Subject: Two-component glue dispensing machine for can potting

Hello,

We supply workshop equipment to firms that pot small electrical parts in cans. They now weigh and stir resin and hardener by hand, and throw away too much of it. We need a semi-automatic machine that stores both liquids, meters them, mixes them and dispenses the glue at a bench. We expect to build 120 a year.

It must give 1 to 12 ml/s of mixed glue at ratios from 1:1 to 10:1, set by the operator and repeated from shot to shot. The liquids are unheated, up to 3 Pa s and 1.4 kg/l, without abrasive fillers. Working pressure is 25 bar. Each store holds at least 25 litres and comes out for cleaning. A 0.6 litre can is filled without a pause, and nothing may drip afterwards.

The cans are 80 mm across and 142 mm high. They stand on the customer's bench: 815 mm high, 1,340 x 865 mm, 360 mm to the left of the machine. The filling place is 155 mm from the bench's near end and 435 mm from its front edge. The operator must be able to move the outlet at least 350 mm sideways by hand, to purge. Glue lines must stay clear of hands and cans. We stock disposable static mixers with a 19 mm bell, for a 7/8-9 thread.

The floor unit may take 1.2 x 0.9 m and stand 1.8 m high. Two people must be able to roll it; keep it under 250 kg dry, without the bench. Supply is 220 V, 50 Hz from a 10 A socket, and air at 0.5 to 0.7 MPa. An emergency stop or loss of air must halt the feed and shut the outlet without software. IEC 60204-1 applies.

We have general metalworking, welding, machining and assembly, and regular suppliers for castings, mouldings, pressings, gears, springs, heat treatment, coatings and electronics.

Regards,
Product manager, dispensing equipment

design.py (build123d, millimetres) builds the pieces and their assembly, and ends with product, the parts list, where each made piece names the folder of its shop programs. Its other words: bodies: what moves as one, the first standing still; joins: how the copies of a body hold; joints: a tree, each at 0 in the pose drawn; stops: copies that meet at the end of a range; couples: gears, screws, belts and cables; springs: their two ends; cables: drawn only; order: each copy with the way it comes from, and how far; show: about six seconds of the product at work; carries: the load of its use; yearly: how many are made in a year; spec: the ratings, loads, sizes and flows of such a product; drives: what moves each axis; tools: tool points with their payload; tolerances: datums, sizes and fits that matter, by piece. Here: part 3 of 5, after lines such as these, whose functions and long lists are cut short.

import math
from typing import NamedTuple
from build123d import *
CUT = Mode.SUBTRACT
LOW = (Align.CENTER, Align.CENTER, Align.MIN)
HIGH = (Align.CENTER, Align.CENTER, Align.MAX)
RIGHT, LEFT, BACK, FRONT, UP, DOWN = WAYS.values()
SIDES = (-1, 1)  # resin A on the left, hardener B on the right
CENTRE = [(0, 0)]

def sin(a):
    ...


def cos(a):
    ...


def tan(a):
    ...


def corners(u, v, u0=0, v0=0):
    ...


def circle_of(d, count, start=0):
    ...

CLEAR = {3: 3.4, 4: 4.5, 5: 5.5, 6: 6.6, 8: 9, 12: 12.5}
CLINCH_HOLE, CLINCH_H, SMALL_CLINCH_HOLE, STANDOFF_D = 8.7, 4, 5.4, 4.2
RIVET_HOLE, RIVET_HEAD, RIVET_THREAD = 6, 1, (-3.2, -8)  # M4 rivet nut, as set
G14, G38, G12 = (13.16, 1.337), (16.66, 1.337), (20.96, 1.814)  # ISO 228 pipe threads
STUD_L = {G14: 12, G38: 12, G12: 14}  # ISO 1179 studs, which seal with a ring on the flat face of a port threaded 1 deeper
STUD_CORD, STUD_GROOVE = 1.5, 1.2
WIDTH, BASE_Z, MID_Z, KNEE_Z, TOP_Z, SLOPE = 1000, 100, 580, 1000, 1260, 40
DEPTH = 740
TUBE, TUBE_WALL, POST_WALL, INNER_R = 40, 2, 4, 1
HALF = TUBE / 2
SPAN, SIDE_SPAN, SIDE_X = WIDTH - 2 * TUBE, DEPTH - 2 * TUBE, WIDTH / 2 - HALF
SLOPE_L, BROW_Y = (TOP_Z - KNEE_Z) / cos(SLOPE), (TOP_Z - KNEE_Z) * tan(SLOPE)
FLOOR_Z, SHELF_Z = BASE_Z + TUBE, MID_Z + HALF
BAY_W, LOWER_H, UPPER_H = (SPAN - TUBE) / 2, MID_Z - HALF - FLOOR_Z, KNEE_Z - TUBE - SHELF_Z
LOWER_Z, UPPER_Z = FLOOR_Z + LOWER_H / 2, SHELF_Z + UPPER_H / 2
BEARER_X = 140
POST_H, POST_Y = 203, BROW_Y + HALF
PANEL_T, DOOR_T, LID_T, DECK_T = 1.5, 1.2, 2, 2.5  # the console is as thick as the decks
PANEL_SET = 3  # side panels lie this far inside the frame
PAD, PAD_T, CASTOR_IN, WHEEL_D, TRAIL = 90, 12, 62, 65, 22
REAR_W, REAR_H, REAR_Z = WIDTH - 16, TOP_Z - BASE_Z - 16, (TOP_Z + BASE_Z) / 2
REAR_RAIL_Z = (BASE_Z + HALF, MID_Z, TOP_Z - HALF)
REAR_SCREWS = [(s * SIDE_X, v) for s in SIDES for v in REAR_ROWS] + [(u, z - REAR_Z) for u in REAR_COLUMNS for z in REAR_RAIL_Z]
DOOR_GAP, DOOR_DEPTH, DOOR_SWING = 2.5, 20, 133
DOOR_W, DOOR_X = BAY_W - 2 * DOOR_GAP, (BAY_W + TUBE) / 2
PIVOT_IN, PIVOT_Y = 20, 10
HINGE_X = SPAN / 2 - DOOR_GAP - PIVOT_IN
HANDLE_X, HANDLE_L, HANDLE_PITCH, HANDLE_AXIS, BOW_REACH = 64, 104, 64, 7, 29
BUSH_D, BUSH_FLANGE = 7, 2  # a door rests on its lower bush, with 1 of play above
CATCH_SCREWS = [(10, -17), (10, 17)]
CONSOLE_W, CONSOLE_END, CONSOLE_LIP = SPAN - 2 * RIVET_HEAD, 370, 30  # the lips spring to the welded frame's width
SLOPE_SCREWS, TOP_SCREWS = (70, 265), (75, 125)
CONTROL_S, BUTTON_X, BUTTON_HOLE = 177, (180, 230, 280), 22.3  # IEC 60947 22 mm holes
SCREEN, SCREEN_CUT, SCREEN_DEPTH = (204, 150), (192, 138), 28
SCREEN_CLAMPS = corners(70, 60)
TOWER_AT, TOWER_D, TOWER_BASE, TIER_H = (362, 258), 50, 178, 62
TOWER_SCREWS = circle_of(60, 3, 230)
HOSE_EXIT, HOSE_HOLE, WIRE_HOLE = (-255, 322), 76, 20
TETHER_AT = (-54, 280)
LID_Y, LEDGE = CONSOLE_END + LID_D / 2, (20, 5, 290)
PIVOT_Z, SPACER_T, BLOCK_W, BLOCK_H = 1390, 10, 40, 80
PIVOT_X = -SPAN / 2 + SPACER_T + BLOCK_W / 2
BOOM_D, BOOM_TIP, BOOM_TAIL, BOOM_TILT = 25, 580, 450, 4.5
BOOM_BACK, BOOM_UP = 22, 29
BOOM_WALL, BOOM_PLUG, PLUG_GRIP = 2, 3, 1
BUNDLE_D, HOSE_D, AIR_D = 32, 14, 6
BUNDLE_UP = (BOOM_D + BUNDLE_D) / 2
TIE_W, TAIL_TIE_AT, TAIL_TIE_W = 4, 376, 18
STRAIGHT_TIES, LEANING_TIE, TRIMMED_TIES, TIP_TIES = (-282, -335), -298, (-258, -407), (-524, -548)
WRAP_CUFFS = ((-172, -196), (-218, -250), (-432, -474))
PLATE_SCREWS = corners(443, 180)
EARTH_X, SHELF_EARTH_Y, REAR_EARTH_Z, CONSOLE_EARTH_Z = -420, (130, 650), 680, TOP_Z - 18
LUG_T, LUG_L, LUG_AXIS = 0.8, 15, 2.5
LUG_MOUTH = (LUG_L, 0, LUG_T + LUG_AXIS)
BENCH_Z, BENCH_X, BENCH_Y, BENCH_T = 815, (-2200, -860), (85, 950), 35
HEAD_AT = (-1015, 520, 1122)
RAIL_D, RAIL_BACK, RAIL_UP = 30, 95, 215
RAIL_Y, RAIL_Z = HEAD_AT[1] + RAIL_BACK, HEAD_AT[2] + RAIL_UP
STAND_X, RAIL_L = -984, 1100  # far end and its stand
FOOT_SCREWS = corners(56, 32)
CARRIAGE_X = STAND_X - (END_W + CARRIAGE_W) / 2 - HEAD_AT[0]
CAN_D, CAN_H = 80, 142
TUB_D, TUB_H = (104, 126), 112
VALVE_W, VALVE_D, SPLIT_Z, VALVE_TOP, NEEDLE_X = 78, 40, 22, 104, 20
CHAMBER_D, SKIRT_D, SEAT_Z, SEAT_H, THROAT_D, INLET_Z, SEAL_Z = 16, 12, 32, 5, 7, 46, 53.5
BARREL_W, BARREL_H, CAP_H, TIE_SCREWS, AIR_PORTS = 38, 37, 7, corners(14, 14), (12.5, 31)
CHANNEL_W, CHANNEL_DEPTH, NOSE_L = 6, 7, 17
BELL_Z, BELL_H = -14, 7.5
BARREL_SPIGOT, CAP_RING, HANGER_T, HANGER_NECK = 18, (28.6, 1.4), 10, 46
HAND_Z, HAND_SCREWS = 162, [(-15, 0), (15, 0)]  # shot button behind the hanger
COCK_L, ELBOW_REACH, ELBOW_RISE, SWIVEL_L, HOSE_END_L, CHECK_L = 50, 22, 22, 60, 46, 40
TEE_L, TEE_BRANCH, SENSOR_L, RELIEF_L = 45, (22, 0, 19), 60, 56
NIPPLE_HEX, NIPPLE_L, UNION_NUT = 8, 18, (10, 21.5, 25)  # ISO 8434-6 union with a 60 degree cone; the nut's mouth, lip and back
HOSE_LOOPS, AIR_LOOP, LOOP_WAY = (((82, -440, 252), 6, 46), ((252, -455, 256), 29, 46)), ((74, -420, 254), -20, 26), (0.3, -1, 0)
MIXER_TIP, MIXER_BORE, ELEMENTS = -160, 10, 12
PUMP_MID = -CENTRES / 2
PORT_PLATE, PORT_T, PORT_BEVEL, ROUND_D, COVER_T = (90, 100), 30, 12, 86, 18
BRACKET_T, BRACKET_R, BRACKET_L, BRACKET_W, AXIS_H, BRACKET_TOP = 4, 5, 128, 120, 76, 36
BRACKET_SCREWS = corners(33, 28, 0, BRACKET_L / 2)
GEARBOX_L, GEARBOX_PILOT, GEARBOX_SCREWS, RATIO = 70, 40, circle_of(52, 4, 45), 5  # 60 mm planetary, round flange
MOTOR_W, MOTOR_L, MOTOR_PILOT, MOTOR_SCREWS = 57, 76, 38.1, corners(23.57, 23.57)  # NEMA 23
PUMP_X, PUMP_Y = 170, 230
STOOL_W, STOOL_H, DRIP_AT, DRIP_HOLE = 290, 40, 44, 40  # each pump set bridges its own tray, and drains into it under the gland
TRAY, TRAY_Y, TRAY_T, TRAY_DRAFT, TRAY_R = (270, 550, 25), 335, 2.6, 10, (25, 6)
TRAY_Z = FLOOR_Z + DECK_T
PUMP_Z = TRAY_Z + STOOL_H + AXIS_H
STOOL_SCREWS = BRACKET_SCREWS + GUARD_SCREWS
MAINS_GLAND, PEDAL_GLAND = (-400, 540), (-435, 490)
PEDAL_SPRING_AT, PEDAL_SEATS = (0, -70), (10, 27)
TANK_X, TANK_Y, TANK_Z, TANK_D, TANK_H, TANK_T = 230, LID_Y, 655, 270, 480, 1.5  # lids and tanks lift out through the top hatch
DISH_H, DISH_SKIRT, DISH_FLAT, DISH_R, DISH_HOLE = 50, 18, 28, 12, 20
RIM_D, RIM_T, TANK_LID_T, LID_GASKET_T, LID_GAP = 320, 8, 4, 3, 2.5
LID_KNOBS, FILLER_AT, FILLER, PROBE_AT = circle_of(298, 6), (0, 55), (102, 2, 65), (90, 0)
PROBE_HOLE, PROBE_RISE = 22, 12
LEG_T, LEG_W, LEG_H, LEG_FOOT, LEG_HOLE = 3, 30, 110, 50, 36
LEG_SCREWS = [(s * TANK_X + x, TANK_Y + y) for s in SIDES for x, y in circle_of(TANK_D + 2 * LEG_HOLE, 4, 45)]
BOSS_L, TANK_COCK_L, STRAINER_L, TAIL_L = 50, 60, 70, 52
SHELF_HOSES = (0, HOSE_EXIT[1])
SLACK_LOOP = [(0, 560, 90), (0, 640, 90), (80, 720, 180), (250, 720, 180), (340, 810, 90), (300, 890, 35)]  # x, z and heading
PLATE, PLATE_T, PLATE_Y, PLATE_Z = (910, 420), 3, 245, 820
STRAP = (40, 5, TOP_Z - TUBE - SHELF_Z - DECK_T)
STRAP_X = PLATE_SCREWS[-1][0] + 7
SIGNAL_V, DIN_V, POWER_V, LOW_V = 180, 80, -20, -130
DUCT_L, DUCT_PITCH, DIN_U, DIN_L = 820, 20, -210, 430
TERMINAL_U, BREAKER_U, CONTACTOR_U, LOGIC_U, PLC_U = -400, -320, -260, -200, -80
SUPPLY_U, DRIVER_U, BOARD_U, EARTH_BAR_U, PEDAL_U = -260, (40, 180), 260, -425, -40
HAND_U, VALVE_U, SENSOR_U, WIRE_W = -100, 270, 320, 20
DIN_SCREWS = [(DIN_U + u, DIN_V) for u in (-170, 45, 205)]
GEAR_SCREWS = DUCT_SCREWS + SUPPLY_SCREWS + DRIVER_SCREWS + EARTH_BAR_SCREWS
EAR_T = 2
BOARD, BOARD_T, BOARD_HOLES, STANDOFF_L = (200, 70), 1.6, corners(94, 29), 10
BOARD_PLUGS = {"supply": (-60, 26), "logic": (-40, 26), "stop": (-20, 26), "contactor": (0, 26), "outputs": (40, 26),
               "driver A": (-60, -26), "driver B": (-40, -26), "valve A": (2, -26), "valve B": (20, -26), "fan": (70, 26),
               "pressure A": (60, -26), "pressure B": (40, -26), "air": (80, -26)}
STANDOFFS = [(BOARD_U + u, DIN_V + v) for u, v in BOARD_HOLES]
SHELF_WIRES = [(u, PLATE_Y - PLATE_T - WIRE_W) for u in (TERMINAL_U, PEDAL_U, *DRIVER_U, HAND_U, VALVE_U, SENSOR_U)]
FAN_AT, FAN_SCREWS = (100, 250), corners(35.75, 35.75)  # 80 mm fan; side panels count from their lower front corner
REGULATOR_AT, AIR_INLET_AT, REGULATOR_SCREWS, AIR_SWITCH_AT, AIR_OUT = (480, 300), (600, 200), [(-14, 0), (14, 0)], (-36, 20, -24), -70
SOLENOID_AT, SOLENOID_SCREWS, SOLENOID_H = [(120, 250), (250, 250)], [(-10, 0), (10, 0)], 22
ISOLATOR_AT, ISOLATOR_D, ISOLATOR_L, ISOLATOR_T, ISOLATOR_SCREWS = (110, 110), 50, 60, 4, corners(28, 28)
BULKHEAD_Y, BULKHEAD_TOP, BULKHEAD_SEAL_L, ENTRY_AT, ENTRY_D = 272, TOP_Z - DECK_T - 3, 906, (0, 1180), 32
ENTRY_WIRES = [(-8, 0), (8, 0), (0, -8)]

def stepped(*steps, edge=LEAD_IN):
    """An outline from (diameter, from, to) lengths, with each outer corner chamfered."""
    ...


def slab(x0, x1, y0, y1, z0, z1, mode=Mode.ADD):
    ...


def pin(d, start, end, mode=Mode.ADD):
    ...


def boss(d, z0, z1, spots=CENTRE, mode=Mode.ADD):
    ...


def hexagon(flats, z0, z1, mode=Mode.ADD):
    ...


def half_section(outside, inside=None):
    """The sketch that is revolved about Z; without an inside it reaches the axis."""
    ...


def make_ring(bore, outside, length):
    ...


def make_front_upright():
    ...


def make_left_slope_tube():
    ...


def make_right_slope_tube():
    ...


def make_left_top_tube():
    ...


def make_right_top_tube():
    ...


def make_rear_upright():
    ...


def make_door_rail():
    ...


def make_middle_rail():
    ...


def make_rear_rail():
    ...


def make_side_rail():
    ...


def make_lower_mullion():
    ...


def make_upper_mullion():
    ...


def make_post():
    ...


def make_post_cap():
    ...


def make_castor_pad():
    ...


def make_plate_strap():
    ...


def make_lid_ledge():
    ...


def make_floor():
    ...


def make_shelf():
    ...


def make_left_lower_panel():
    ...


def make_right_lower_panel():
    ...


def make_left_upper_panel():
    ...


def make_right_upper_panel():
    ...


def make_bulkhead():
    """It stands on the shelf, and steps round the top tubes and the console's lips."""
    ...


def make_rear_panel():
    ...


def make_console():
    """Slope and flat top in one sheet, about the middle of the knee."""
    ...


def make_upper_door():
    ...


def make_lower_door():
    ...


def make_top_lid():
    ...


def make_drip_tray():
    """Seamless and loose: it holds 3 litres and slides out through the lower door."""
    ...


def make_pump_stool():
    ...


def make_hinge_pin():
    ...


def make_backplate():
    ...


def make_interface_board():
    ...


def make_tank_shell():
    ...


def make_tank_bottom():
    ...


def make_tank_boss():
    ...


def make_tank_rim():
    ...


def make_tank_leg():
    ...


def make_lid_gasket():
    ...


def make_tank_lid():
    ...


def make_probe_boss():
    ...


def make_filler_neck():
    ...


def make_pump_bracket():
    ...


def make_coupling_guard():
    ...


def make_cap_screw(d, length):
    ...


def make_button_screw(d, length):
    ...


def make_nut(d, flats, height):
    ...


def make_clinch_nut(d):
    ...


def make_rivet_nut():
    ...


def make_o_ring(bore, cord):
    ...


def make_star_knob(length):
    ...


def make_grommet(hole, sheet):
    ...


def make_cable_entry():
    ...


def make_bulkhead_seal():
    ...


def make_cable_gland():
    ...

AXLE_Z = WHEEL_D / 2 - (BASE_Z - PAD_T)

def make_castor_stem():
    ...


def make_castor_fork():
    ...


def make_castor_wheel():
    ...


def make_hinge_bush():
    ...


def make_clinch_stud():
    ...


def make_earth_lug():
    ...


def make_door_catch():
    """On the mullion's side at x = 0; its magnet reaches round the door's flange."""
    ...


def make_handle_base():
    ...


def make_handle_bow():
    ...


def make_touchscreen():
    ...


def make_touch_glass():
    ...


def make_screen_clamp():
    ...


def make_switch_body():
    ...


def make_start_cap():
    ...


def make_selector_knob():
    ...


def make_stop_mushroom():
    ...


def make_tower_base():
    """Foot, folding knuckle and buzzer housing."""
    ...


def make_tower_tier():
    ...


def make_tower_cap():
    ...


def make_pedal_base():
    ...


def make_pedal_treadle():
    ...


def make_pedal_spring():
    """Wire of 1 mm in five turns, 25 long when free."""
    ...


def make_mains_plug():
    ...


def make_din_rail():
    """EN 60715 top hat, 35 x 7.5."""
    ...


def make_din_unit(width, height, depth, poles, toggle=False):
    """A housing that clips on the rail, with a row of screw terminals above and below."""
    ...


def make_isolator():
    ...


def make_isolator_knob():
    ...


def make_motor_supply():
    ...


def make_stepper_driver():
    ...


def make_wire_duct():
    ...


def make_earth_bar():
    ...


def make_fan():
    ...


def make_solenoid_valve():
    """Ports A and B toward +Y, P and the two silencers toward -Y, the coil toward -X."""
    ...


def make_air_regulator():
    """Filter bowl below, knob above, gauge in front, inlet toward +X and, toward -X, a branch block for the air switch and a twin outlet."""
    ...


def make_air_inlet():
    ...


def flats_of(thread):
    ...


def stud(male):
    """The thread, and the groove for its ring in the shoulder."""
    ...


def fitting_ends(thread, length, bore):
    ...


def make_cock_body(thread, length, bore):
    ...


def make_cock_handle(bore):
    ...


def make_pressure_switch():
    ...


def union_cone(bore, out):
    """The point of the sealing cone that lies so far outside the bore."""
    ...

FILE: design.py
def make_hose_nipple(thread, bore):
    with BuildPart() as nipple:
        hexagon(flats_of(thread), 0, NIPPLE_HEX)
        boss(thread[0], NIPPLE_HEX, NIPPLE_L)
        stud(thread)
        revolve(half_section([(bore / 2, -STUD_L[thread]), union_cone(bore, 0), union_cone(bore, 1.5)]), Axis.Z, mode=CUT)
    return nipple.part


def make_union_nut(thread, bore):
    """It turns on the hose end, so that the hose is not twisted."""
    mouth, lip, back = UNION_NUT
    with BuildPart() as nut:
        hexagon(flats_of(thread), mouth, back)
        boss(thread[0], mouth, lip, mode=CUT)
        boss(bore + 2.6, lip, back, mode=CUT)
    return nut.part


def make_hose_end(length, bore):
    _, lip, back = UNION_NUT
    nose = [union_cone(bore, 0.5), union_cone(bore, 2.2), (bore / 2 + 2.2, lip), (bore / 2 + 1.2, lip), (bore / 2 + 1.2, back + 3)]
    with BuildPart() as end:
        revolve(half_section(nose + stepped((bore + 11, back + 3, length))), Axis.Z)
        boss(bore, 0, length, mode=CUT)
    return end.part


def make_strainer():
    with BuildPart() as strainer:
        boss(26, 0, STRAINER_L)
        hexagon(27, 0, 12)
        hexagon(27, STRAINER_L - 14, STRAINER_L)
        pin(22, (0, 0, 24), (34, 0, 58))
        pin(26, (32, 0, 56), (38, 0, 62))
        pin(12, (0, 0, 24), (32, 0, 56), CUT)
        fitting_ends(G12, STRAINER_L, 13)
    return strainer.part


def make_level_probe():
    with BuildPart() as probe:
        revolve(half_section(stepped((10, -TANK_H, -16), (16, -16, 4), (22, 4, 36), (12, 36, 48))), Axis.Z)
        hexagon(24, 0, 8)
    return probe.part


def make_breather_cap():
    with BuildPart() as cap:
        revolve(half_section(stepped((FILLER[0] - 2 * FILLER[1] + 1.5, -15, 0), (FILLER[0] + 8, 0, 12), (50, 12, 45), edge=1.5)), Axis.Z)
        boss(44, -15, 40, mode=CUT)
        boss(4, 40, 45, circle_of(24, 4), CUT)
    return cap.part


def make_mixer_tube():
    r = MIXER_BORE / 2
    with BuildPart() as tube:
        revolve(half_section([(3, MIXER_TIP), (7.3, MIXER_TIP + 10), (7.3, BELL_Z - BELL_H), (9.5, BELL_Z - BELL_H), (9.5, BELL_Z)],
                             [(1.8, MIXER_TIP), (r, MIXER_TIP + 12), (r, -NOSE_L - 4), (6.2, -NOSE_L), (8, -NOSE_L), (8, BELL_Z)]), Axis.Z)
    return tube.part


def make_mixer_elements():
    """Left and right half-turn helices, each square to the last."""
    step = MIXER_BORE + 0.5
    with BuildPart() as stack:
        for k in range(ELEMENTS):
            with BuildSketch(Plane.XY.offset(k * step), mode=Mode.PRIVATE) as blade:
                Rectangle(MIXER_BORE - 0.15, 1, rotation=90 * k)
            add(Solid.extrude_linear_with_rotation(blade.sketch.face(), (0, 0, k * step), (0, 0, step), 180 * (-1) ** k))
    return stack.part


# ================================================================ boom fittings
def make_cable_tie(tail, lean=0, swing=0):
    """A loop round the boom (along X) and the bundle, which is swung forward from above it, with its head and tail."""
    top = BOOM_D / 2 + 0.3 if swing else BUNDLE_UP + BUNDLE_D / 2 + 0.5
    with BuildPart() as tie:
        with BuildSketch(Plane((0, 0, 0), (0, cos(swing), sin(swing)), RIGHT)):
            for band, mode in ((1.3, Mode.ADD), (0, CUT)):
                low, high = BOOM_D / 2 + band, BUNDLE_D / 2 + 0.5 + band
                a = math.degrees(math.asin((high - low) / BUNDLE_UP))
                with BuildLine():
                    under = CenterArc((0, 0), low, 180 + a, 180 - 2 * a)
                    over = CenterArc((0, BUNDLE_UP), high, -a, 180 + 2 * a)
                    Line(under @ 1, over @ 0)
                    Line(over @ 1, under @ 0)
                make_face(mode=mode)
        extrude(amount=TIE_W / 2, both=True)
        slab(-3, 3, -3, 3, top + 0.5, top + 6)
        with Locations(Location((0, 0, top + 4), (0, lean, 0))):
            Box(TIE_W, 1.3, tail, align=LOW)
    return tie.part


def make_boom_plug():
    with BuildPart() as plug:
        revolve(half_section(stepped((BOOM_D - 2 * BOOM_WALL + PLUG_GRIP, -12, 0), (BOOM_D, 0, BOOM_PLUG), edge=0.8)), Axis.Z)
    return plug.part


def make_tail_tie():
    with BuildPart() as tie:
        pin(BOOM_D + 4, (-TAIL_TIE_W / 2, 0, 0), (TAIL_TIE_W / 2, 0, 0))
        slab(3, 3 + TIE_W, -0.7, 0.7, 0, 155)
        pin(BOOM_D, (-TAIL_TIE_W, 0, 0), (TAIL_TIE_W, 0, 0), CUT)
    return tie.part


def make_tie_anchor():
    """A screwed saddle with the head and the two loose tails of the tether."""
    with BuildPart() as anchor:
        slab(-8, 16, -6, 6, 0, EAR_T)
        slab(-8, -5, -2, 2, 0, 30)
        slab(-16, -5, -4, 6, 24, 38)
        for arc in (((-14, 34), (-44, 29), (-72, 14)), ((-8, 26), (12, 16), (35, 14))):
            with BuildSketch(Plane.XZ.offset(-5)) as tail:
                SlotArc(Edge.make_three_point_arc(*arc), 3)
            extrude(tail.sketch, 0.7, both=True)
        boss(CLEAR[4], 0, EAR_T, mode=CUT)
    return anchor.part


# ================================================================ the bench that carries the rail, and the work
STANDS = [Location((STAND_X, RAIL_Y, BENCH_Z)), Location((STAND_X - RAIL_L, RAIL_Y, BENCH_Z), (0, 0, 180))]
BENCH_AT = (sum(BENCH_X) / 2, sum(BENCH_Y) / 2)
BENCH_W, BENCH_D = BENCH_X[1] - BENCH_X[0], BENCH_Y[1] - BENCH_Y[0]


def make_bench_top():
    with BuildPart() as top:
        Box(BENCH_W, BENCH_D, BENCH_T, align=HIGH)
        fillet(top.edges().filter_by(Axis.Z), 6)
        boss(3.4, -33, 0, [(s.position.X + x - BENCH_AT[0], RAIL_Y + y - BENCH_AT[1]) for s in STANDS for x, y in FOOT_SCREWS], CUT)
    return top.part


def make_bench_frame():
    x0, x1, y, top = 60 - BENCH_W / 2, BENCH_W / 2 - 305, BENCH_D / 2 - 70, BENCH_Z - BENCH_T
    with BuildPart() as desk:
        for x in (x0, x1 - 25):
            slab(x, x + 25, -y, y, 0, top)
        slab(x0, x1, 5 - y, 23 - y, top - 230, top)
        slab(x1 - 540, x1 - 45, -y - 5, 5 - y, top - 205, top - 15)
        slab(x0, x1, -9, 9, 170, top)
        with BuildSketch(Plane.XZ.offset(y - 25), Plane.XZ.offset(5 - y)):
            Polygon((x1, top - 230), (x1 + 230, top), (x1, top), align=None)
        extrude(amount=20)
    return desk.part


def make_can():
    with BuildPart() as can:
        boss(CAN_D, 0, CAN_H)
        boss(CAN_D - 6, 3, CAN_H, mode=CUT)
    return can.part


def make_purge_tub():
    foot, rim = (d / 2 for d in TUB_D)
    with BuildPart() as tub:
        revolve(half_section([(foot, 0), (rim, TUB_H)], [(0, 0), (0, 2), (foot - 2, 2), (rim - 2, TUB_H)]), Axis.Z)
    return tub.part


# ================================================================ places
def at(origin, z_dir=UP, x_dir=None):
    return Location(Plane(origin=origin, x_dir=x_dir, z_dir=z_dir))


def up(z):
    return Location((0, 0, z))


def spread(frames, spots, z=0, way=UP):
    return [frame * at((x, y, z), way, RIGHT) for frame in frames for x, y in spots]


def point(frame, x=0, y=0, z=0):
    return (frame * Location((x, y, z))).position


WORLD = [Location()]
BAYS = [(s, z, h) for z, h in ((LOWER_Z, LOWER_H), (UPPER_Z, UPPER_H)) for s in SIDES]
SETTLED = up(BUSH_FLANGE - DOOR_GAP)
DOORS = [SETTLED * at((s * DOOR_X, 0, z), BACK, (-s, 0, 0)) for s, z, _ in BAYS]
HANDLES = [SETTLED * at((s * HANDLE_X, 0, z), FRONT, (-s, 0, 0)) for s, z, _ in BAYS]
HINGES = [at((s * HINGE_X, PIVOT_Y, z + e * h / 2), (0, 0, -e)) for s, z, h in BAYS for e in SIDES]
HINGE_NUTS = [SETTLED * h * up(DOOR_GAP + DOOR_T) for h in HINGES]
CATCHES = [at((s * (HALF + RIVET_HEAD), HALF, z), (0, 0, s), (s, 0, 0)) for s, z, _ in BAYS]
FRAME_EARTHS = [at((s * SIDE_X, TUBE + RIVET_HEAD, z), BACK, UP) for s, z, _ in BAYS]
DOOR_EARTHS = [SETTLED * at((s * (SPAN / 2 - DOOR_GAP - DOOR_T), PIVOT_Y, z), (-s, 0, 0), UP) for s, z, _ in BAYS]
MAIN_EARTH, SHELF_EARTH = (at((EARTH_X, y, SHELF_Z + DECK_T), UP, BACK) for y in SHELF_EARTH_Y)
CONSOLE_EARTH, REAR_EARTH = (at((EARTH_X, y, z), FRONT, DOWN) for y, z in ((CONSOLE_END - DECK_T, CONSOLE_EARTH_Z), (DEPTH + RIVET_HEAD, REAR_EARTH_Z)))
STUD_EARTHS = DOOR_EARTHS + [MAIN_EARTH, SHELF_EARTH, CONSOLE_EARTH, REAR_EARTH]
EARTHS = STUD_EARTHS + FRAME_EARTHS
CORNERS = [Location((x, y, BASE_Z - PAD_T), (0, 0, a)) for (x, y), a in zip(corners(WIDTH / 2, DEPTH / 2, 0, DEPTH / 2), (0, 270, 90, 180))]
CASTORS = [Location(point(c, CASTOR_IN, CASTOR_IN)) for c in CORNERS]
SIDE_PANELS = [at((x, TUBE, z), RIGHT, BACK) for z in (FLOOR_Z, SHELF_Z) for x in (PANEL_SET - WIDTH / 2, WIDTH / 2 - PANEL_SET - PANEL_T)]
REGULATOR, AIR_INLET, FAN = SIDE_PANELS[1] * Location(REGULATOR_AT), SIDE_PANELS[1] * Location(AIR_INLET_AT), SIDE_PANELS[3] * Location(FAN_AT)
REAR = at((0, DEPTH + RIVET_HEAD, REAR_Z), BACK, LEFT)
DESK = Location((0, 0, KNEE_Z), (90 - SLOPE, 0, 0)) * Location((0, CONTROL_S, 0))
SWITCHES = [DESK * Location((x, 0, 0)) for x in BUTTON_X]
SLOPE_TUBES = [Location((s * SIDE_X, 0, KNEE_Z), (-SLOPE, 0, 0)) * Location((0, HALF, 0)) for s in SIDES]
TOP_TUBES = [Location((s * SIDE_X, BROW_Y, TOP_Z - HALF), (-90, 0, 0)) for s in SIDES]
CONSOLE_SEATS = [tube * at((-s * (HALF + RIVET_HEAD), 0, z), (-s, 0, 0)) for tubes, screws in ((SLOPE_TUBES, SLOPE_SCREWS), (TOP_TUBES, TOP_SCREWS))
                 for s, tube in zip(SIDES, tubes) for z in screws]
CATCH_SEATS = [c * at((0, y, z), RIGHT) for c in CATCHES for y, z in CATCH_SCREWS]
RIVET_SEATS = spread([REAR], REAR_SCREWS) + CONSOLE_SEATS + CATCH_SEATS + FRAME_EARTHS
TOWER, ANCHOR = Location((*TOWER_AT, TOP_Z)), Location((*TETHER_AT, TOP_Z))
GLANDS = spread(WORLD, [MAINS_GLAND, PEDAL_GLAND], FLOOR_Z, DOWN)
PEDAL, PLUG = Location((-785, 185, 0)), Location((-1125, 120, 0), (0, 0, 70))
PANEL = at((0, PLATE_Y - PLATE_T, PLATE_Z), FRONT, RIGHT)
BOARD_W = STANDOFF_L - PLATE_T
SOLENOIDS = [SIDE_PANELS[1] * at((u, v, 0), DOWN, LEFT) for u, v in SOLENOID_AT]
ISOLATOR, AIR_SWITCH = SIDE_PANELS[3] * Location((*ISOLATOR_AT, PANEL_T)), REGULATOR * at(AIR_SWITCH_AT, BACK, UP)
BULKHEAD = at((0, BULKHEAD_Y, 0), BACK, LEFT)
ENTRY = BULKHEAD * Location(ENTRY_AT)

TANKS = [Location((s * TANK_X, TANK_Y, TANK_Z)) for s in SIDES]
TANK_LIDS = [t * up(TANK_H + LID_GAP + TANK_LID_T) for t in TANKS]
DRAINS = [t * at((0, 0, -DISH_H - TANK_T - BOSS_L), DOWN, FRONT) for t in TANKS]
PUMPS = [at((s * PUMP_X, PUMP_Y, PUMP_Z), BACK, LEFT) for s in SIDES]
STOOLS = [at((s * PUMP_X, PUMP_Y, TRAY_Z + STOOL_H), DOWN, LEFT) for s in SIDES]
GEARBOXES = [p * up(BRACKET_L) for p in PUMPS]
MOTORS = [g * up(GEARBOX_L) for g in GEARBOXES]
SUCTIONS, DELIVERIES = ([p * at((e * s * PORT_PLATE[0] / 2, PUMP_MID, -PORT_T / 2), (e * s, 0, 0), BACK) for s, p in zip(SIDES, PUMPS)] for e in SIDES)
ELBOW_OUT = at((ELBOW_RISE, 0, ELBOW_REACH), RIGHT, BACK)

BLOCK = Location((PIVOT_X, POST_Y, PIVOT_Z))
HOLDER = BLOCK * Location((0, HALF, 0), (0, BOOM_TILT, 0))
BOOM = HOLDER * Location((0, BOOM_BACK, BOOM_UP))
RAIL_ENDS = [s * up(RAIL_Z - BENCH_Z) for s in STANDS]
HEAD = Location(HEAD_AT)
CARRIAGE = HEAD * Location((CARRIAGE_X, RAIL_BACK, RAIL_UP))
HAND_SWITCH = HEAD * at((0, VALVE_D / 2 + HANGER_T, HAND_Z), BACK, RIGHT)
STEMS = [HEAD * at((s * NEEDLE_X, 0, 0), UP, (s, 0, 0)) for s in SIDES]
INLETS = [HEAD * at((s * VALVE_W / 2, 0, INLET_Z), (s, 0, 0), UP) for s in SIDES]
HEAD_ELBOWS = [INLETS[0], INLETS[1] * up(COCK_L)]
HEAD_COCKS = [INLETS[0] * ELBOW_OUT, INLETS[1]]
HEAD_HOSE_ENDS = [HEAD_COCKS[0] * up(COCK_L), HEAD_ELBOWS[1] * ELBOW_OUT * up(SWIVEL_L)]
BRANCH = at(TEE_BRANCH, RIGHT, UP)
DELIVERY_ELBOWS, SUCTION_ELBOWS = [d * up(TEE_L) for d in DELIVERIES], [at(point(p, z=TEE_L), (s, 0, 0), BACK) for s, p in zip(SIDES, SUCTIONS)]
TEES, RELIEFS = [at(point(e * ELBOW_OUT), UP, FRONT) for e in DELIVERY_ELBOWS], [d * BRANCH for d in DELIVERIES]
PUMP_HOSE_ENDS, SENSORS = [t * up(TEE_L + CHECK_L) for t in TEES], [t * BRANCH for t in TEES]
RETURN_ENDS = [r * up(RELIEF_L) for r in RELIEFS] + [s * BRANCH for s in SUCTIONS]
HOSE_ENDS = HEAD_HOSE_ENDS + PUMP_HOSE_ENDS + RETURN_ENDS
SUCTION_TAILS = [e * ELBOW_OUT for e in SUCTION_ELBOWS] + [d * up(TANK_COCK_L + STRAINER_L) for d in DRAINS]
FITTINGS = {"Elbow": (G14, HEAD_ELBOWS), "Head cock": (G14, HEAD_COCKS), "Swivel": (G14, [HEAD_ELBOWS[1] * ELBOW_OUT]), "Hose nipple": (G14, HOSE_ENDS),
            "Tee": (G14, TEES), "Check valve": (G14, [t * up(TEE_L) for t in TEES]), "Relief valve": (G14, RELIEFS), "Pressure switch": (G14, SENSORS),
            "Air switch": (G14, [AIR_SWITCH]), "Port tee": (G38, DELIVERIES + SUCTIONS), "Delivery elbow": (G38, DELIVERY_ELBOWS),
            "Suction elbow": (G38, SUCTION_ELBOWS), "Tank cock": (G12, DRAINS), "Strainer": (G12, [d * up(TANK_COCK_L) for d in DRAINS]), "Suction nipple": (G12, SUCTION_TAILS)}
STUD_RINGS = {G14: "Small stud seal", G38: "Middle stud seal", G12: "Large stud seal"}
STUDS = {size: {f"{name}-{k + 1}": place for name, (male, places) in FITTINGS.items() if male == size for k, place in enumerate(places)} for size in STUD_RINGS}
AIR_ELBOWS = [s * at((BARREL_W / 2, 0, VALVE_TOP + z), RIGHT, (0, -sin(a), cos(a))) for s in STEMS for z, a in zip(AIR_PORTS, (40, 10))]


# ================================================================ hoses and wires
def rounded_run(d, route, body="frame"):
    """Straight runs between the route's corners, bent to 3.2 diameters."""
    route = [Vector(p) for p in route]
    ways = [(b - a).normalized() for a, b in zip(route, route[1:])]
    stations = [(route[0], ways[0])]
    for corner, a, b in zip(route[1:], ways, ways[1:]):
        reach = 3.2 * d * tan(a.get_angle(b) / 2)
        stations += [(corner - a * reach, a), (corner + b * reach, b)] if reach > 0.2 else []
    return [[body, tuple(p), tuple(w)] for p, w in stations + [(route[-1], ways[-1])]]


def station(body, frame, spot=(0, 0, 0), way=UP):
    return [body, tuple(point(frame, *spot)), tuple((point(frame, *way) - frame.position).normalized())]


def cable(d, finish, through):
    return {"d": d, "finish": finish, "through": through}


def wire(d, colour, *route):
    return cable(d, colour + " plastic", rounded_run(d, route))


def on_plate(u, v, w=WIRE_W):
    return point(PANEL, u, v, w)


def ducted(start, end, lane, w):
    """From one terminal to a lane across the backplate, along it, and on to the other."""
    return [on_plate(*start, w), on_plate(start[0], lane, w), on_plate(end[0], lane, w), on_plate(*end, w)]


def plug(name):
    return BOARD_U + BOARD_PLUGS[name][0], DIN_V + BOARD_PLUGS[name][1]


def pad(name):
    return on_plate(*plug(name), BOARD_W + BOARD_T)


def slack_loop(across, above):
    """One line's way through the shelf and its loop between bulkhead and tanks, which pays out 500 when the boom is set further out."""
    return [station("frame", Location((x, SHELF_HOSES[1], z), (0, heading, 0)), (0, across, above), LEFT) for x, z, heading in SLACK_LOOP]


def to_slack_loop(d, route, across, above):
    """On from the route's last corner, under the shelf, and up into the loop."""
    loop = slack_loop(across, above)
    x, y, z = loop[0][1]
    return rounded_run(d, [*route, (x, y, Vector(route[-1]).Z), (x, y, z)]) + loop[1:]


def hairpin(apex, lean, r, beside=0):
    out, drop = Vector(LOOP_WAY).normalized(), Vector(-sin(lean), 0, -cos(lean))
    apex = Vector(apex) + (beside, 0, 0)
    return [station("boom", HEAD, spot, way) for spot, way in ((apex - (out + drop) * r, out), (apex, drop), (apex - (out - drop) * r, -out))]


def in_bundle(across, above):
    """One line's way through the top, behind the clamp and on to the boom."""
    rise = 42
    through = [station("frame", Location((*HOSE_EXIT, TOP_Z), (0, rise, 0)), (along, across + back, above), LEFT) for along, back in ((50, 0), (0, 0), (-135, 12))]
    through.append(station("boom holder", BOOM * Location((-30, 58, 2), (0, 20, 6)), (0, across, above), LEFT))
    return through + [station("boom", BOOM, (x, across, BUNDLE_UP + above), LEFT) for x in (-200, -250)]


def off_boom(k, beside=0):
    """Each hose leaves the boom over its front, and runs through its hairpin back to the head."""
    back, r = -Vector(LOOP_WAY).normalized(), HOSE_LOOPS[k][2]
    if k:
        leaving = [station("boom", BOOM, (-284, -7.2 - beside, BUNDLE_UP), LEFT), station("boom", BOOM, (-332 + beside, -55, 0), (-0.1, -1, -0.5))]
    else:
        leaving = [station("boom", BOOM, (-455, 0, BUNDLE_UP), LEFT), station("boom", BOOM, (TIP_TIES[0], -25, 2), (-0.55, -0.5, -0.65))]
    over_inlet = Location(point(HEAD_HOSE_ENDS[k], z=HOSE_END_L + r) - back * r)
    return [*leaving, *hairpin(*HOSE_LOOPS[k], beside), station("head", over_inlet, (beside, 0, 0), back)]


def material_hose(k, finish):
    across = -SIDES[k] * 7.2
    return cable(HOSE_D, finish, [station("frame", PUMP_HOSE_ENDS[k], (0, 0, HOSE_END_L)), *slack_loop(across, 0), *in_bundle(across, 0), *off_boom(k),
                                  station("head", HEAD_HOSE_ENDS[k], (0, 0, HOSE_END_L), DOWN)])


def air_tube(k, across, above):
    port = point(SOLENOIDS[k // 2], 9 * SIDES[k % 2], 35, 11)
    return cable(AIR_D, "#e4e4e0 plastic", [
        *to_slack_loop(AIR_D, [port, port + (0, 0, 36 + 7 * k)], across, above), *in_bundle(across, above),
        station("boom", BOOM, (-455, across, BUNDLE_UP + above), LEFT), station("boom", BOOM, (TIP_TIES[0], across - 36, above / 3), (-0.7, 0, -0.7)),
        station("boom", BOOM, (TIP_TIES[1], across - 36, above / 3 - 34), (-0.3, -0.3, -0.9)), *hairpin(*AIR_LOOP, 7 * k - 10),
        station("head", HEAD, (10 + 7 * k, -175, 240), (0.1 * k - 0.3, 1, -0.1)), station("head", AIR_ELBOWS[k], (17, 0, 6.5), LEFT)])


def hoses():
    lines = [material_hose(0, "#333335 rubber"), material_hose(1, "#7c7a84 plastic")]
    lines.append(cable(BUNDLE_D, "#2c2c2e plastic", in_bundle(0, 0)))  # spiral wrap
    lines.append(cable(BUNDLE_D, "#2c2c2e plastic", [station("boom", BOOM, (x, 0, BUNDLE_UP), LEFT) for x in (-342, -462)]))
    for start, end in WRAP_CUFFS:
        lines.append(cable(BUNDLE_D + 6, "#2c2c2e plastic", [station("boom", BOOM, (x, 0, BUNDLE_UP + 3), LEFT) for x in (start, end)]))
    for k in range(2):
        a, b = point(SUCTION_TAILS[k + 2], z=TAIL_L), point(SUCTION_TAILS[k], z=TAIL_L)
        lines.append(wire(19, "#c9c9bd", a, (a.X, a.Y, b.Z), b + (0, 90, 0), b))
        a, b = (point(end, z=HOSE_END_L) for end in RETURN_ENDS[k::2])
        lines.append(wire(HOSE_D, "#7c7a84", a, a + (0, 0, 50), (b.X, b.Y, a.Z + 50), b))
    lines += [air_tube(k, *spot) for k, spot in enumerate(corners(3.2, 12))]
    lines.append(wire(8, "blue", point(AIR_INLET, z=PANEL_T - 22), point(AIR_INLET, z=-85), point(AIR_INLET, 0, 100, -85), point(REGULATOR, 90, 0, -24), point(REGULATOR, 42, 0, -24)))
    for s, valve in zip(SIDES, SOLENOIDS):
        a, b = point(REGULATOR, AIR_OUT, 9 * s, -24), point(valve, 0, -37, 11)
        y, z = a.Y - 45 - 9 * s, b.Z - 60 + 9 * s
        lines.append(wire(8, "blue", a, (a.X, y, a.Z), (b.X, y, z), (b.X, b.Y, z), b))
    for x in (-10, 12):  # the tail's tether, which is cut and tied anew if the boom is set otherwise
        lines.append(cable(3, "black plastic", [station("boom", BOOM, (TAIL_TIE_AT, 0, -BOOM_D / 2 - 2), DOWN), station("frame", ANCHOR, (x, 0, 38 if x < 0 else EAR_T), DOWN)]))
    return lines


def two_leads(name, route):
    """Red and black from one of the board's terminals; the route is given the lead's offset."""
    return [wire(2, colour, pad(name) + (e, 0, 0), *route(e)) for colour, e in (("red", -2.5), ("black", 2.5))]


def through_entry(k):
    """One wire's corners before and behind the bulkhead."""
    return [point(ENTRY, *ENTRY_WIRES[k], z) for z in (-30, 30)]


def wiring():
    top, bottom, over = DIN_V + 42, DIN_V - 42, SIGNAL_V + 55
    mains_in, pedal_in = SHELF_WIRES[:2]
    leads = [
        cable(9, "black rubber", rounded_run(9, [point(PLUG, 20, 0, 16), point(PLUG, 70, 0, 16), (-1000, 300, 4.5), (-820, 375, 4.5), (-710, 400, 4.5), (-640, 490, 20),
                                                 (-560, MAINS_GLAND[1], 80), (*MAINS_GLAND, 80), (*MAINS_GLAND, 480), (*mains_in, 480), on_plate(TERMINAL_U, bottom)])),
        cable(6, "black rubber", rounded_run(6, [point(PEDAL, 15, 0, 6), point(PEDAL, 15, 50, 6), (-730, 335, 3), (-670, 325, 3), (-590, 195, 3), (-535, 185, 3), (-585, 480, 3),
                                                 (-550, 520, 3), (*PEDAL_GLAND, 30), (*PEDAL_GLAND, 520), (PEDAL_GLAND[0], 160, 520), (PEDAL_U, 160, 520), (*pedal_in, 520), on_plate(PEDAL_U, bottom)])),
        *(wire(5, "brown", *ducted(start, (u, pole.Z - PLATE_Z), lane, 38), (u, pole.Y, pole.Z), pole) for start, lane, u, pole in (
            ((TERMINAL_U, top), SIGNAL_V + 10, 380, point(ISOLATOR, 0, 12, -ISOLATOR_L)), ((BREAKER_U, bottom), POWER_V + 12, 400, point(ISOLATOR, 0, -12, -ISOLATOR_L)))),
        wire(5, "brown", *ducted((BREAKER_U + 8, top), (CONTACTOR_U - 12, top), top + 22, 40)),
        wire(5, "brown", *ducted((BREAKER_U - 8, top), (LOGIC_U - 12, top), top + 30, 44)),
        wire(5, "brown", *ducted((CONTACTOR_U, bottom), (SUPPLY_U - 80, LOW_V + 57), POWER_V, WIRE_W)),
        wire(4, "red", *ducted((LOGIC_U, top), plug("supply"), SIGNAL_V - 14, 24), pad("supply")),
        wire(4, "red", *ducted((PLC_U - 20, top), plug("logic"), SIGNAL_V - 8, 29), pad("logic")),
        wire(4, "red", *ducted((CONTACTOR_U, top), plug("contactor"), SIGNAL_V - 2, 34), pad("contactor")),
        wire(5, "grey", *ducted((PLC_U, top), plug("outputs"), SIGNAL_V - 10, 39), pad("outputs")),
        wire(4, "yellow", pad("stop"), on_plate(*plug("stop"), 24), on_plate(plug("stop")[0], over, 24), point(SWITCHES[2], z=-75), point(SWITCHES[2], z=-44)),
        wire(4, "grey", *ducted((PLC_U + 20, top), (180, over), SIGNAL_V + 4, 15), point(SWITCHES[0], z=-75), point(SWITCHES[0], z=-44)),
        wire(4, "grey", *ducted((PLC_U + 20, top), (220, over), SIGNAL_V + 4, 10), point(SWITCHES[1], z=-75), point(SWITCHES[1], z=-44)),
        wire(6, "grey", on_plate(PLC_U + 40, top, 19), on_plate(PLC_U + 40, over, 19), point(DESK, -40, -29, -75), point(DESK, -40, -29, -SCREEN_DEPTH - 8)),
        wire(5, "grey", *ducted((PLC_U + 60, top), (360, over), SIGNAL_V + 12, WIRE_W), point(TOWER, z=-70), point(TOWER, z=20)),
        *two_leads("fan", lambda e: [on_plate(*plug("fan"), 102 - e) + (e, 0, 0), point(FAN, e, 0, -60), point(FAN, e, 0, -25)]),
        wire(3, "#7fb52a", *ducted((TERMINAL_U, bottom), (EARTH_BAR_U, LOW_V + 40), POWER_V - 35, 35), on_plate(EARTH_BAR_U, LOW_V + 40, 12)),
        wire(3, "grey", *ducted((CONTACTOR_U + 17, bottom), (PLC_U - 40, bottom), bottom - 20, 40)),
        wire(3, "#7fb52a", on_plate(EARTH_BAR_U, LOW_V, 12), on_plate(EARTH_BAR_U, LOW_V, 55), on_plate(SUPPLY_U - 60, LOW_V + 80, 55),
             on_plate(SUPPLY_U - 60, LOW_V + 80), on_plate(SUPPLY_U - 60, LOW_V + 57)),
        wire(3, "#7fb52a", on_plate(EARTH_BAR_U, LOW_V + 20, 12), on_plate(EARTH_BAR_U, LOW_V + 20, 62), on_plate(LOGIC_U, bottom - 26, 62),
             on_plate(LOGIC_U, bottom - 26), on_plate(LOGIC_U, bottom)),
        wire(3, "#7fb52a", on_plate(EARTH_BAR_U, LOW_V + 30, 12), on_plate(EARTH_BAR_U, LOW_V + 30, 45), on_plate(EARTH_BAR_U, over + 30, 45),
             *through_entry(2), point(ENTRY, 0, -40, 88), point(CONSOLE_EARTH, 100, *LUG_MOUTH[1:]), point(CONSOLE_EARTH, *LUG_MOUTH)),
        wire(3, "#7fb52a", point(SHELF_EARTH, *LUG_MOUTH), point(SHELF_EARTH, 40, *LUG_MOUTH[1:]), point(SHELF_EARTH, 40, -120, 20),
             point(REAR_EARTH, 40, 120, 10), point(REAR_EARTH, 40, *LUG_MOUTH[1:]), point(REAR_EARTH, *LUG_MOUTH)),
        wire(3, "#7fb52a", on_plate(EARTH_BAR_U, LOW_V + 10, 12), on_plate(EARTH_BAR_U, LOW_V + 10, 65), point(MAIN_EARTH, 45, *LUG_MOUTH[1:]), point(MAIN_EARTH, *LUG_MOUTH))]
    for e in (0, 5):
        leads.append(cable(3, "black plastic", [
            *to_slack_loop(3, [on_plate(HAND_U, v, WIRE_W - 2.5 + e) for v in (bottom, 535 - PLATE_Z)], 4 * e - 10, 9), *in_bundle(4 * e - 10, 9), *off_boom(1, 9 + e)[1:-1],
            station("head", HEAD, (124, -85, 200 - e), (-0.5, 1, -0.35)), station("head", HEAD, (86, -18, 176 - 2 * e), (-1, 1.2, -0.1)),
            station("head", HEAD, (50, 26, 180 - e), (-1, 0.7, 0)), station("head", HAND_SWITCH, (11, e - 2.5, 9), LEFT)]))
    for k, (name, switch) in enumerate(zip(("pressure A", "pressure B", "air"), (*SENSORS, AIR_SWITCH))):
        u, out = plug(name)[0], point(switch, z=SENSOR_L + 22)
        low = on_plate(SENSOR_U + (u - SENSOR_U) / 5, 530 + 6 * k - PLATE_Z)
        leads.append(wire(4, "yellow", pad(name), on_plate(*plug(name), 28), on_plate(u, POWER_V - 40, 28), (low.X, low.Y, SHELF_Z + 40), low,
                          *([(out.X, out.Y, low.Z)] if k < 2 else []), out, point(switch, z=SENSOR_L)))
    for k, side in enumerate("AB"):
        u, socket, probe = DRIVER_U[k], point(MOTORS[k], 0, MOTOR_W / 2 + 8, MOTOR_L - 10), point(TANK_LIDS[k], *PROBE_AT, PROBE_RISE + 48)
        signal, valve, coil = plug("driver " + side), plug("valve " + side), point(SOLENOIDS[k], -64, -42, 11)
        to_driver, w = ducted(signal, (u + 40, LOW_V + 38), POWER_V + 36, 26), WIRE_W + 2.5 * SIDES[k]
        leads += [
            wire(5, "red", *ducted((SUPPLY_U + 80 - 20 * k, LOW_V + 57), (u - 40, LOW_V + 38), POWER_V - 8 + 14 * k, 12)),
            wire(4, "grey", pad("driver " + side), *(to_driver[::3] if k else to_driver)),
            wire(6, "black", on_plate(u, LOW_V - 38), (*SHELF_WIRES[2 + k], 520), (socket.X, 380, 500), socket + (0, 0, 80), socket),
            *two_leads("valve " + side, lambda e: [on_plate(valve[0] + e, valve[1], 28), on_plate(valve[0] + e, POWER_V - 40, 28), on_plate(VALVE_U + e, SHELF_Z + 40 - PLATE_Z, w),
                                                   on_plate(VALVE_U + e, 500 - PLATE_Z, w), coil + (-50, e, -25), coil + (0, e, -25), coil + (0, e, 0)]),
            wire(4, "black", on_plate(PLC_U - 60 + 20 * k, top, 12), on_plate(PLC_U - 60 + 20 * k, over + 40, 12), *through_entry(1 - k), probe + (0, -140, 20), probe + (0, 0, 20), probe)]
    for k, (s, _, _) in enumerate(BAYS):
        leads.append(cable(3, "#7fb52a plastic", [station("frame", FRAME_EARTHS[k], LUG_MOUTH, RIGHT), station("frame", FRAME_EARTHS[k], (65, -22 * s, 10), (0, -s, -0.7)),
                                                  station(f"door {k + 1}", DOOR_EARTHS[k], LUG_MOUTH, LEFT)]))
    return leads


def put_on(places, piece):
    return [place * piece for place in places]


def lifted(places, z):
    return [place * up(z) for place in places]


def fitted(name, piece):
    return put_on(FITTINGS[name][1], piece)


def stud_seals(size):
    return put_on(lifted(STUDS[size].values(), STUD_GROOVE / 2), make_o_ring(round(size[0]), STUD_CORD))


if __name__ == "__main__":
    m4x8, m4x12, clinch_nut = make_button_screw(4, 8), make_button_screw(4, 12), make_clinch_nut(6)
    tier, switch_body, pressure_switch = make_tower_tier(), make_switch_body(), make_pressure_switch()
    assembly = Compound(children=[
        *put_on([Location((s * SIDE_X, HALF, BASE_Z)) for s in SIDES], make_front_upright()),  # Front upright
        SLOPE_TUBES[0] * make_left_slope_tube(),  # Left slope tube-1
        SLOPE_TUBES[1] * make_right_slope_tube(),  # Right slope tube-1
        TOP_TUBES[0] * make_left_top_tube(),  # Left top tube-1
        TOP_TUBES[1] * make_right_top_tube(),  # Right top tube-1
        *put_on([at((s * SIDE_X, DEPTH - HALF, TOP_Z), DOWN, RIGHT) for s in SIDES], make_rear_upright()),  # Rear upright
        *put_on([at((-SPAN / 2, HALF, BASE_Z + HALF), RIGHT, DOWN), at((SPAN / 2, HALF, KNEE_Z - HALF), LEFT, UP)], make_door_rail()),  # Door rail
        at((-SPAN / 2, HALF, MID_Z), RIGHT, DOWN) * make_middle_rail(),  # Middle rail-1
        *put_on([at((-SPAN / 2, DEPTH - HALF, z), RIGHT, DOWN) for z in REAR_RAIL_Z], make_rear_rail()),  # Rear rail
        *put_on([at((s * x, TUBE, z), BACK, RIGHT) for x in (SIDE_X, BEARER_X) for z in REAR_RAIL_Z[:2] for s in SIDES], make_side_rail()),  # Side rail
        Location((0, HALF, FLOOR_Z)) * make_lower_mullion(),  # Lower mullion-1
        Location((0, HALF, SHELF_Z)) * make_upper_mullion(),  # Upper mullion-1
        Location((-SIDE_X, POST_Y, TOP_Z)) * make_post(),  # Post-1
        Location((-SIDE_X, POST_Y, TOP_Z + POST_H)) * make_post_cap(),  # Post cap-1
        *put_on(spread(CORNERS, [(PAD / 2, PAD / 2)]), make_castor_pad()),  # Castor pad
        *put_on([at((s * STRAP_X, PLATE_Y + STRAP[1] / 2, SHELF_Z + DECK_T), UP, (s, 0, 0)) for s in SIDES], make_plate_strap()),  # Plate strap
        *put_on([at((s * (SPAN - LEDGE[0]) / 2, LID_Y - LEDGE[2] / 2, TOP_Z - CONSOLE_LIP - LEDGE[1] / 2), BACK, RIGHT) for s in SIDES], make_lid_ledge()),  # Lid ledge
        Location((0, DEPTH / 2, FLOOR_Z)) * make_floor(),  # Floor-1
        Location((0, DEPTH / 2, SHELF_Z)) * make_shelf(),  # Shelf-1
        SIDE_PANELS[0] * make_left_lower_panel(),  # Left lower panel-1
        SIDE_PANELS[1] * make_right_lower_panel(),  # Right lower panel-1
        SIDE_PANELS[2] * make_left_upper_panel(),  # Left upper panel-1
        SIDE_PANELS[3] * make_right_upper_panel(),  # Right upper panel-1
        BULKHEAD * make_bulkhead(),  # Bulkhead-1
        BULKHEAD * Location((0, BULKHEAD_TOP)) * make_bulkhead_seal(),  # Bulkhead seal-1
        ENTRY * make_cable_entry(),  # Cable entry-1
        *put_on(lifted(RIVET_SEATS, -RIVET_HEAD), make_rivet_nut()),  # Rivet nut
        REAR * make_rear_panel(),  # Rear panel-1
        *put_on(spread([REAR], REAR_SCREWS, PANEL_T), m4x12),  # Rear screw
        up(KNEE_Z) * make_console(),  # Console-1
        *put_on(lifted(CONSOLE_SEATS, DECK_T), m4x12),  # Console screw
        at((0, LID_Y, TOP_Z), DOWN, RIGHT) * make_top_lid(),  # Top lid-1
        *put_on(CASTORS, make_castor_stem()),  # Castor stem
        *put_on(CASTORS, make_castor_fork()),  # Castor fork
        *put_on(spread(CASTORS, [(0, TRAIL)], AXLE_Z), make_castor_wheel()),  # Castor wheel

        *put_on(DOORS[:2], make_lower_door()),  # Lower door
        *put_on(DOORS[2:], make_upper_door()),  # Upper door
        *put_on(HINGES, make_hinge_bush()),  # Hinge bush
        *put_on(HINGE_NUTS, clinch_nut),  # Hinge nut
        *put_on(lifted(HINGE_NUTS, CLINCH_H), make_hinge_pin()),  # Hinge pin
        *put_on(HANDLES, make_handle_base()),  # Handle base
        *put_on(lifted(HANDLES, HANDLE_AXIS), make_handle_bow()),  # Handle bow
        *put_on(spread(HANDLES, [(0, s * HANDLE_PITCH / 2) for s in SIDES], -DOOR_T, DOWN), m4x8),  # Handle screw
        *put_on(CATCHES, make_door_catch()),  # Door catch
        *put_on(lifted(CATCH_SEATS, EAR_T), m4x12),  # Catch screw
        *put_on(lifted(DOOR_EARTHS, -DOOR_T) + lifted([MAIN_EARTH, SHELF_EARTH, CONSOLE_EARTH], -DECK_T) + [REAR_EARTH * up(-PANEL_T)], make_clinch_stud()),  # Earth stud
        *put_on(EARTHS, make_ring(4.3, 8, LUG_T)),  # Earth washer
        *put_on(lifted(EARTHS, LUG_T), make_earth_lug()),  # Earth lug
        *put_on(lifted(STUD_EARTHS, 2 * LUG_T), make_nut(4, 7, 3.2)),  # Earth nut
        *put_on(lifted(FRAME_EARTHS, 2 * LUG_T), m4x12),  # Earth screw

        DESK * make_touchscreen(),  # Touchscreen-1
        DESK * make_touch_glass(),  # Touch glass-1
        *put_on([DESK * Location((x, y, -SCREEN_DEPTH), (0, 0, 0 if y > 0 else 180)) for x, y in SCREEN_CLAMPS], make_screen_clamp()),  # Screen clamp
        *put_on(spread([DESK], SCREEN_CLAMPS, -SCREEN_DEPTH - EAR_T, DOWN), m4x8),  # Screen screw
        SWITCHES[0] * switch_body,  # Start switch-1
        SWITCHES[0] * make_start_cap(),  # Start cap-1
        SWITCHES[1] * switch_body,  # Selector switch-1
        SWITCHES[1] * Location((0, 0, 0), (0, 0, 45)) * make_selector_knob(),  # Selector knob-1
        SWITCHES[2] * make_ring(BUTTON_HOLE, 60, 1),  # Stop collar-1
        SWITCHES[2] * up(1) * switch_body,  # Stop switch-1
        SWITCHES[2] * up(1) * make_stop_mushroom(),  # Stop mushroom-1
        *put_on(spread(SWITCHES, CENTRE, -DECK_T, DOWN), make_nut(22, 26, 4)),  # Switch nut
        TOWER * make_tower_base(),  # Tower base-1
        TOWER * up(TOWER_BASE) * tier,  # Green lamp-1
        TOWER * up(TOWER_BASE + TIER_H) * tier,  # Amber lamp-1
        TOWER * up(TOWER_BASE + 2 * TIER_H) * tier,  # Red lamp-1
        TOWER * up(TOWER_BASE + 3 * TIER_H) * make_tower_cap(),  # Tower cap-1
        ANCHOR * make_tie_anchor(),  # Tie anchor-1
        *put_on(spread([TOWER], TOWER_SCREWS, 6) + [ANCHOR * up(EAR_T)], m4x12),  # Top screw
        *put_on(spread([TOWER], TOWER_SCREWS, -DECK_T, DOWN) + spread([ANCHOR], CENTRE, -DECK_T, DOWN), make_nut(4, 7, 3.2)),  # Top nut
        Location((*HOSE_EXIT, TOP_Z - DECK_T)) * make_grommet(HOSE_HOLE, DECK_T),  # Top grommet-1
        TOWER * up(-DECK_T) * make_grommet(WIRE_HOLE, DECK_T),  # Tower grommet-1
        Location((*SHELF_HOSES, SHELF_Z)) * make_grommet(HOSE_HOLE, DECK_T),  # Shelf grommet-1
        *put_on(spread(WORLD, SHELF_WIRES, SHELF_Z), make_grommet(WIRE_HOLE, DECK_T)),  # Wire grommet
        *put_on(GLANDS, make_cable_gland()),  # Cable gland
        *put_on(spread(GLANDS, CENTRE, -DECK_T, DOWN) + spread([AIR_INLET], CENTRE, 0, DOWN), make_nut(16, 22, 5)),  # Bulkhead nut
        PEDAL * make_pedal_base(),  # Pedal base-1
        PEDAL * make_pedal_treadle(),  # Pedal treadle-1
        PEDAL * Location((*PEDAL_SPRING_AT, PEDAL_SEATS[0])) * make_pedal_spring(),  # Pedal spring-1
        PLUG * make_mains_plug(),  # Mains plug-1

        PANEL * make_backplate(),  # Backplate-1
        *put_on(spread([PANEL], PLATE_SCREWS), make_button_screw(5, 10)),  # Backplate screw
        PANEL * Location((DIN_U, DIN_V)) * make_din_rail(),  # DIN rail-1
        PANEL * Location((TERMINAL_U, DIN_V)) * make_din_unit(24, 84, 50, 3),  # Mains terminal-1
        ISOLATOR * make_isolator(),  # Isolator-1
        ISOLATOR * make_isolator_knob(),  # Isolator knob-1
        *put_on(spread([ISOLATOR], ISOLATOR_SCREWS, ISOLATOR_T), m4x12),  # Isolator screw
        *put_on(spread([ISOLATOR], ISOLATOR_SCREWS, -PANEL_T, DOWN), make_nut(4, 7, 3.2)),  # Isolator nut
        PANEL * Location((BREAKER_U, DIN_V)) * make_din_unit(36, 84, 76, 2, True),  # Breaker-1
        PANEL * Location((CONTACTOR_U, DIN_V)) * make_din_unit(45, 84, 86, 4),  # Contactor-1
        PANEL * Location((LOGIC_U, DIN_V)) * make_din_unit(40, 84, 104, 4),  # Logic supply-1
        PANEL * Location((PLC_U, DIN_V)) * make_din_unit(130, 84, 80, 14),  # PLC-1
        PANEL * Location((SUPPLY_U, LOW_V)) * make_motor_supply(),  # Motor supply-1
        *put_on(spread([PANEL], [(u, LOW_V) for u in DRIVER_U]), make_stepper_driver()),  # Stepper driver
        *put_on(spread([PANEL], [(0, SIGNAL_V), (0, POWER_V)]), make_wire_duct()),  # Wire duct
        PANEL * Location((EARTH_BAR_U, LOW_V + 20)) * make_earth_bar(),  # Earth bar-1
        *put_on(spread([PANEL], GEAR_SCREWS, EAR_T) + spread([PANEL], DIN_SCREWS, 1), m4x8),  # Switchgear screw
        *put_on(spread([PANEL], GEAR_SCREWS + DIN_SCREWS, -PLATE_T, DOWN), make_clinch_nut(4)),  # Switchgear nut
        *put_on(spread([PANEL], STANDOFFS, -PLATE_T), make_ring(3, STANDOFF_D, STANDOFF_L)),  # Standoff
        PANEL * Location((BOARD_U, DIN_V, BOARD_W)) * make_interface_board(),  # Interface board-1
        *put_on(spread([PANEL], STANDOFFS, BOARD_W + BOARD_T), make_button_screw(3, 8)),  # Board screw
        *put_on(SOLENOIDS, make_solenoid_valve()),  # Solenoid valve
        *put_on(spread(SOLENOIDS, SOLENOID_SCREWS, -PANEL_T, DOWN), make_cap_screw(3, 30)),  # Solenoid screw
        *put_on(spread(SOLENOIDS, SOLENOID_SCREWS, SOLENOID_H), make_nut(3, 5.5, 2.4)),  # Solenoid nut
        FAN * at((0, 0, 0), DOWN, RIGHT) * make_fan(),  # Fan-1
        REGULATOR * make_air_regulator(),  # Air regulator-1
        *fitted("Air switch", pressure_switch),  # Air switch
        *put_on(spread([FAN], FAN_SCREWS, PANEL_T) + spread([REGULATOR], REGULATOR_SCREWS, PANEL_T), m4x8),  # Side screw
        AIR_INLET * up(PANEL_T) * make_air_inlet(),  # Air inlet-1

        *put_on(TANKS, make_tank_shell()),  # Tank shell
        *put_on(lifted(TANKS, -DISH_H), make_tank_bottom()),  # Tank bottom
        *put_on(lifted(TANKS, -DISH_H - TANK_T), make_tank_boss()),  # Tank boss

        *put_on(lifted(TANKS, TANK_H - RIM_T), make_tank_rim()),  # Tank rim
        *put_on([t * at((x, y, SHELF_Z + DECK_T - TANK_Z), UP, (x, y, 0)) for t in TANKS for x, y in circle_of(TANK_D, 4, 45)], make_tank_leg()),  # Tank leg
        *put_on(spread(WORLD, LEG_SCREWS, SHELF_Z + DECK_T + LEG_T), make_cap_screw(6, 12)),  # Leg screw
        *put_on(spread(WORLD, LEG_SCREWS, SHELF_Z, DOWN), clinch_nut),  # Shelf nut
        *put_on(lifted(TANKS, TANK_H), make_lid_gasket()),  # Lid gasket
        *put_on(lifted(TANK_LIDS, -TANK_LID_T), make_tank_lid()),  # Tank lid
        *put_on(spread(TANK_LIDS, [FILLER_AT]), make_filler_neck()),  # Filler neck
        *put_on(spread(TANK_LIDS, [FILLER_AT], FILLER[2]), make_breather_cap()),  # Breather cap
        *put_on(spread(TANK_LIDS, [PROBE_AT]), make_probe_boss()),  # Probe boss
        *put_on(spread(TANK_LIDS, [PROBE_AT], PROBE_RISE), make_level_probe()),  # Level probe
        *put_on(spread(TANK_LIDS, LID_KNOBS), make_star_knob(16)),  # Lid knob
        *fitted("Tank cock", make_cock_body(G12, TANK_COCK_L, 13)),  # Tank cock
        *put_on(lifted(DRAINS, TANK_COCK_L / 2), make_cock_handle(13)),  # Tank cock handle
        *fitted("Strainer", make_strainer()),  # Strainer
        *fitted("Suction nipple", make_hose_nipple(G12, 13)),  # Suction nipple
        *put_on(SUCTION_TAILS, make_union_nut(G12, 13)),  # Suction nut
        *put_on(SUCTION_TAILS, make_hose_end(TAIL_L, 13)),  # Suction tail

        *put_on([Location((s * PUMP_X, TRAY_Y, TRAY_Z)) for s in SIDES], make_drip_tray()),  # Drip tray
        *put_on(STOOLS, make_pump_stool()),  # Pump stool
        *put_on(spread(STOOLS, STOOL_SCREWS, BRACKET_T), clinch_nut),  # Floor nut
        *put_on(PUMPS, make_pump_bracket()),  # Pump bracket
        *put_on([p * at((x, BRACKET_T - AXIS_H, z), BACK) for p in PUMPS for x, z in BRACKET_SCREWS], make_cap_screw(6, 12)),  # Bracket screw
        *put_on(spread(PUMPS, [(0, -AXIS_H)], BRACKET_L / 2), make_coupling_guard()),  # Coupling guard
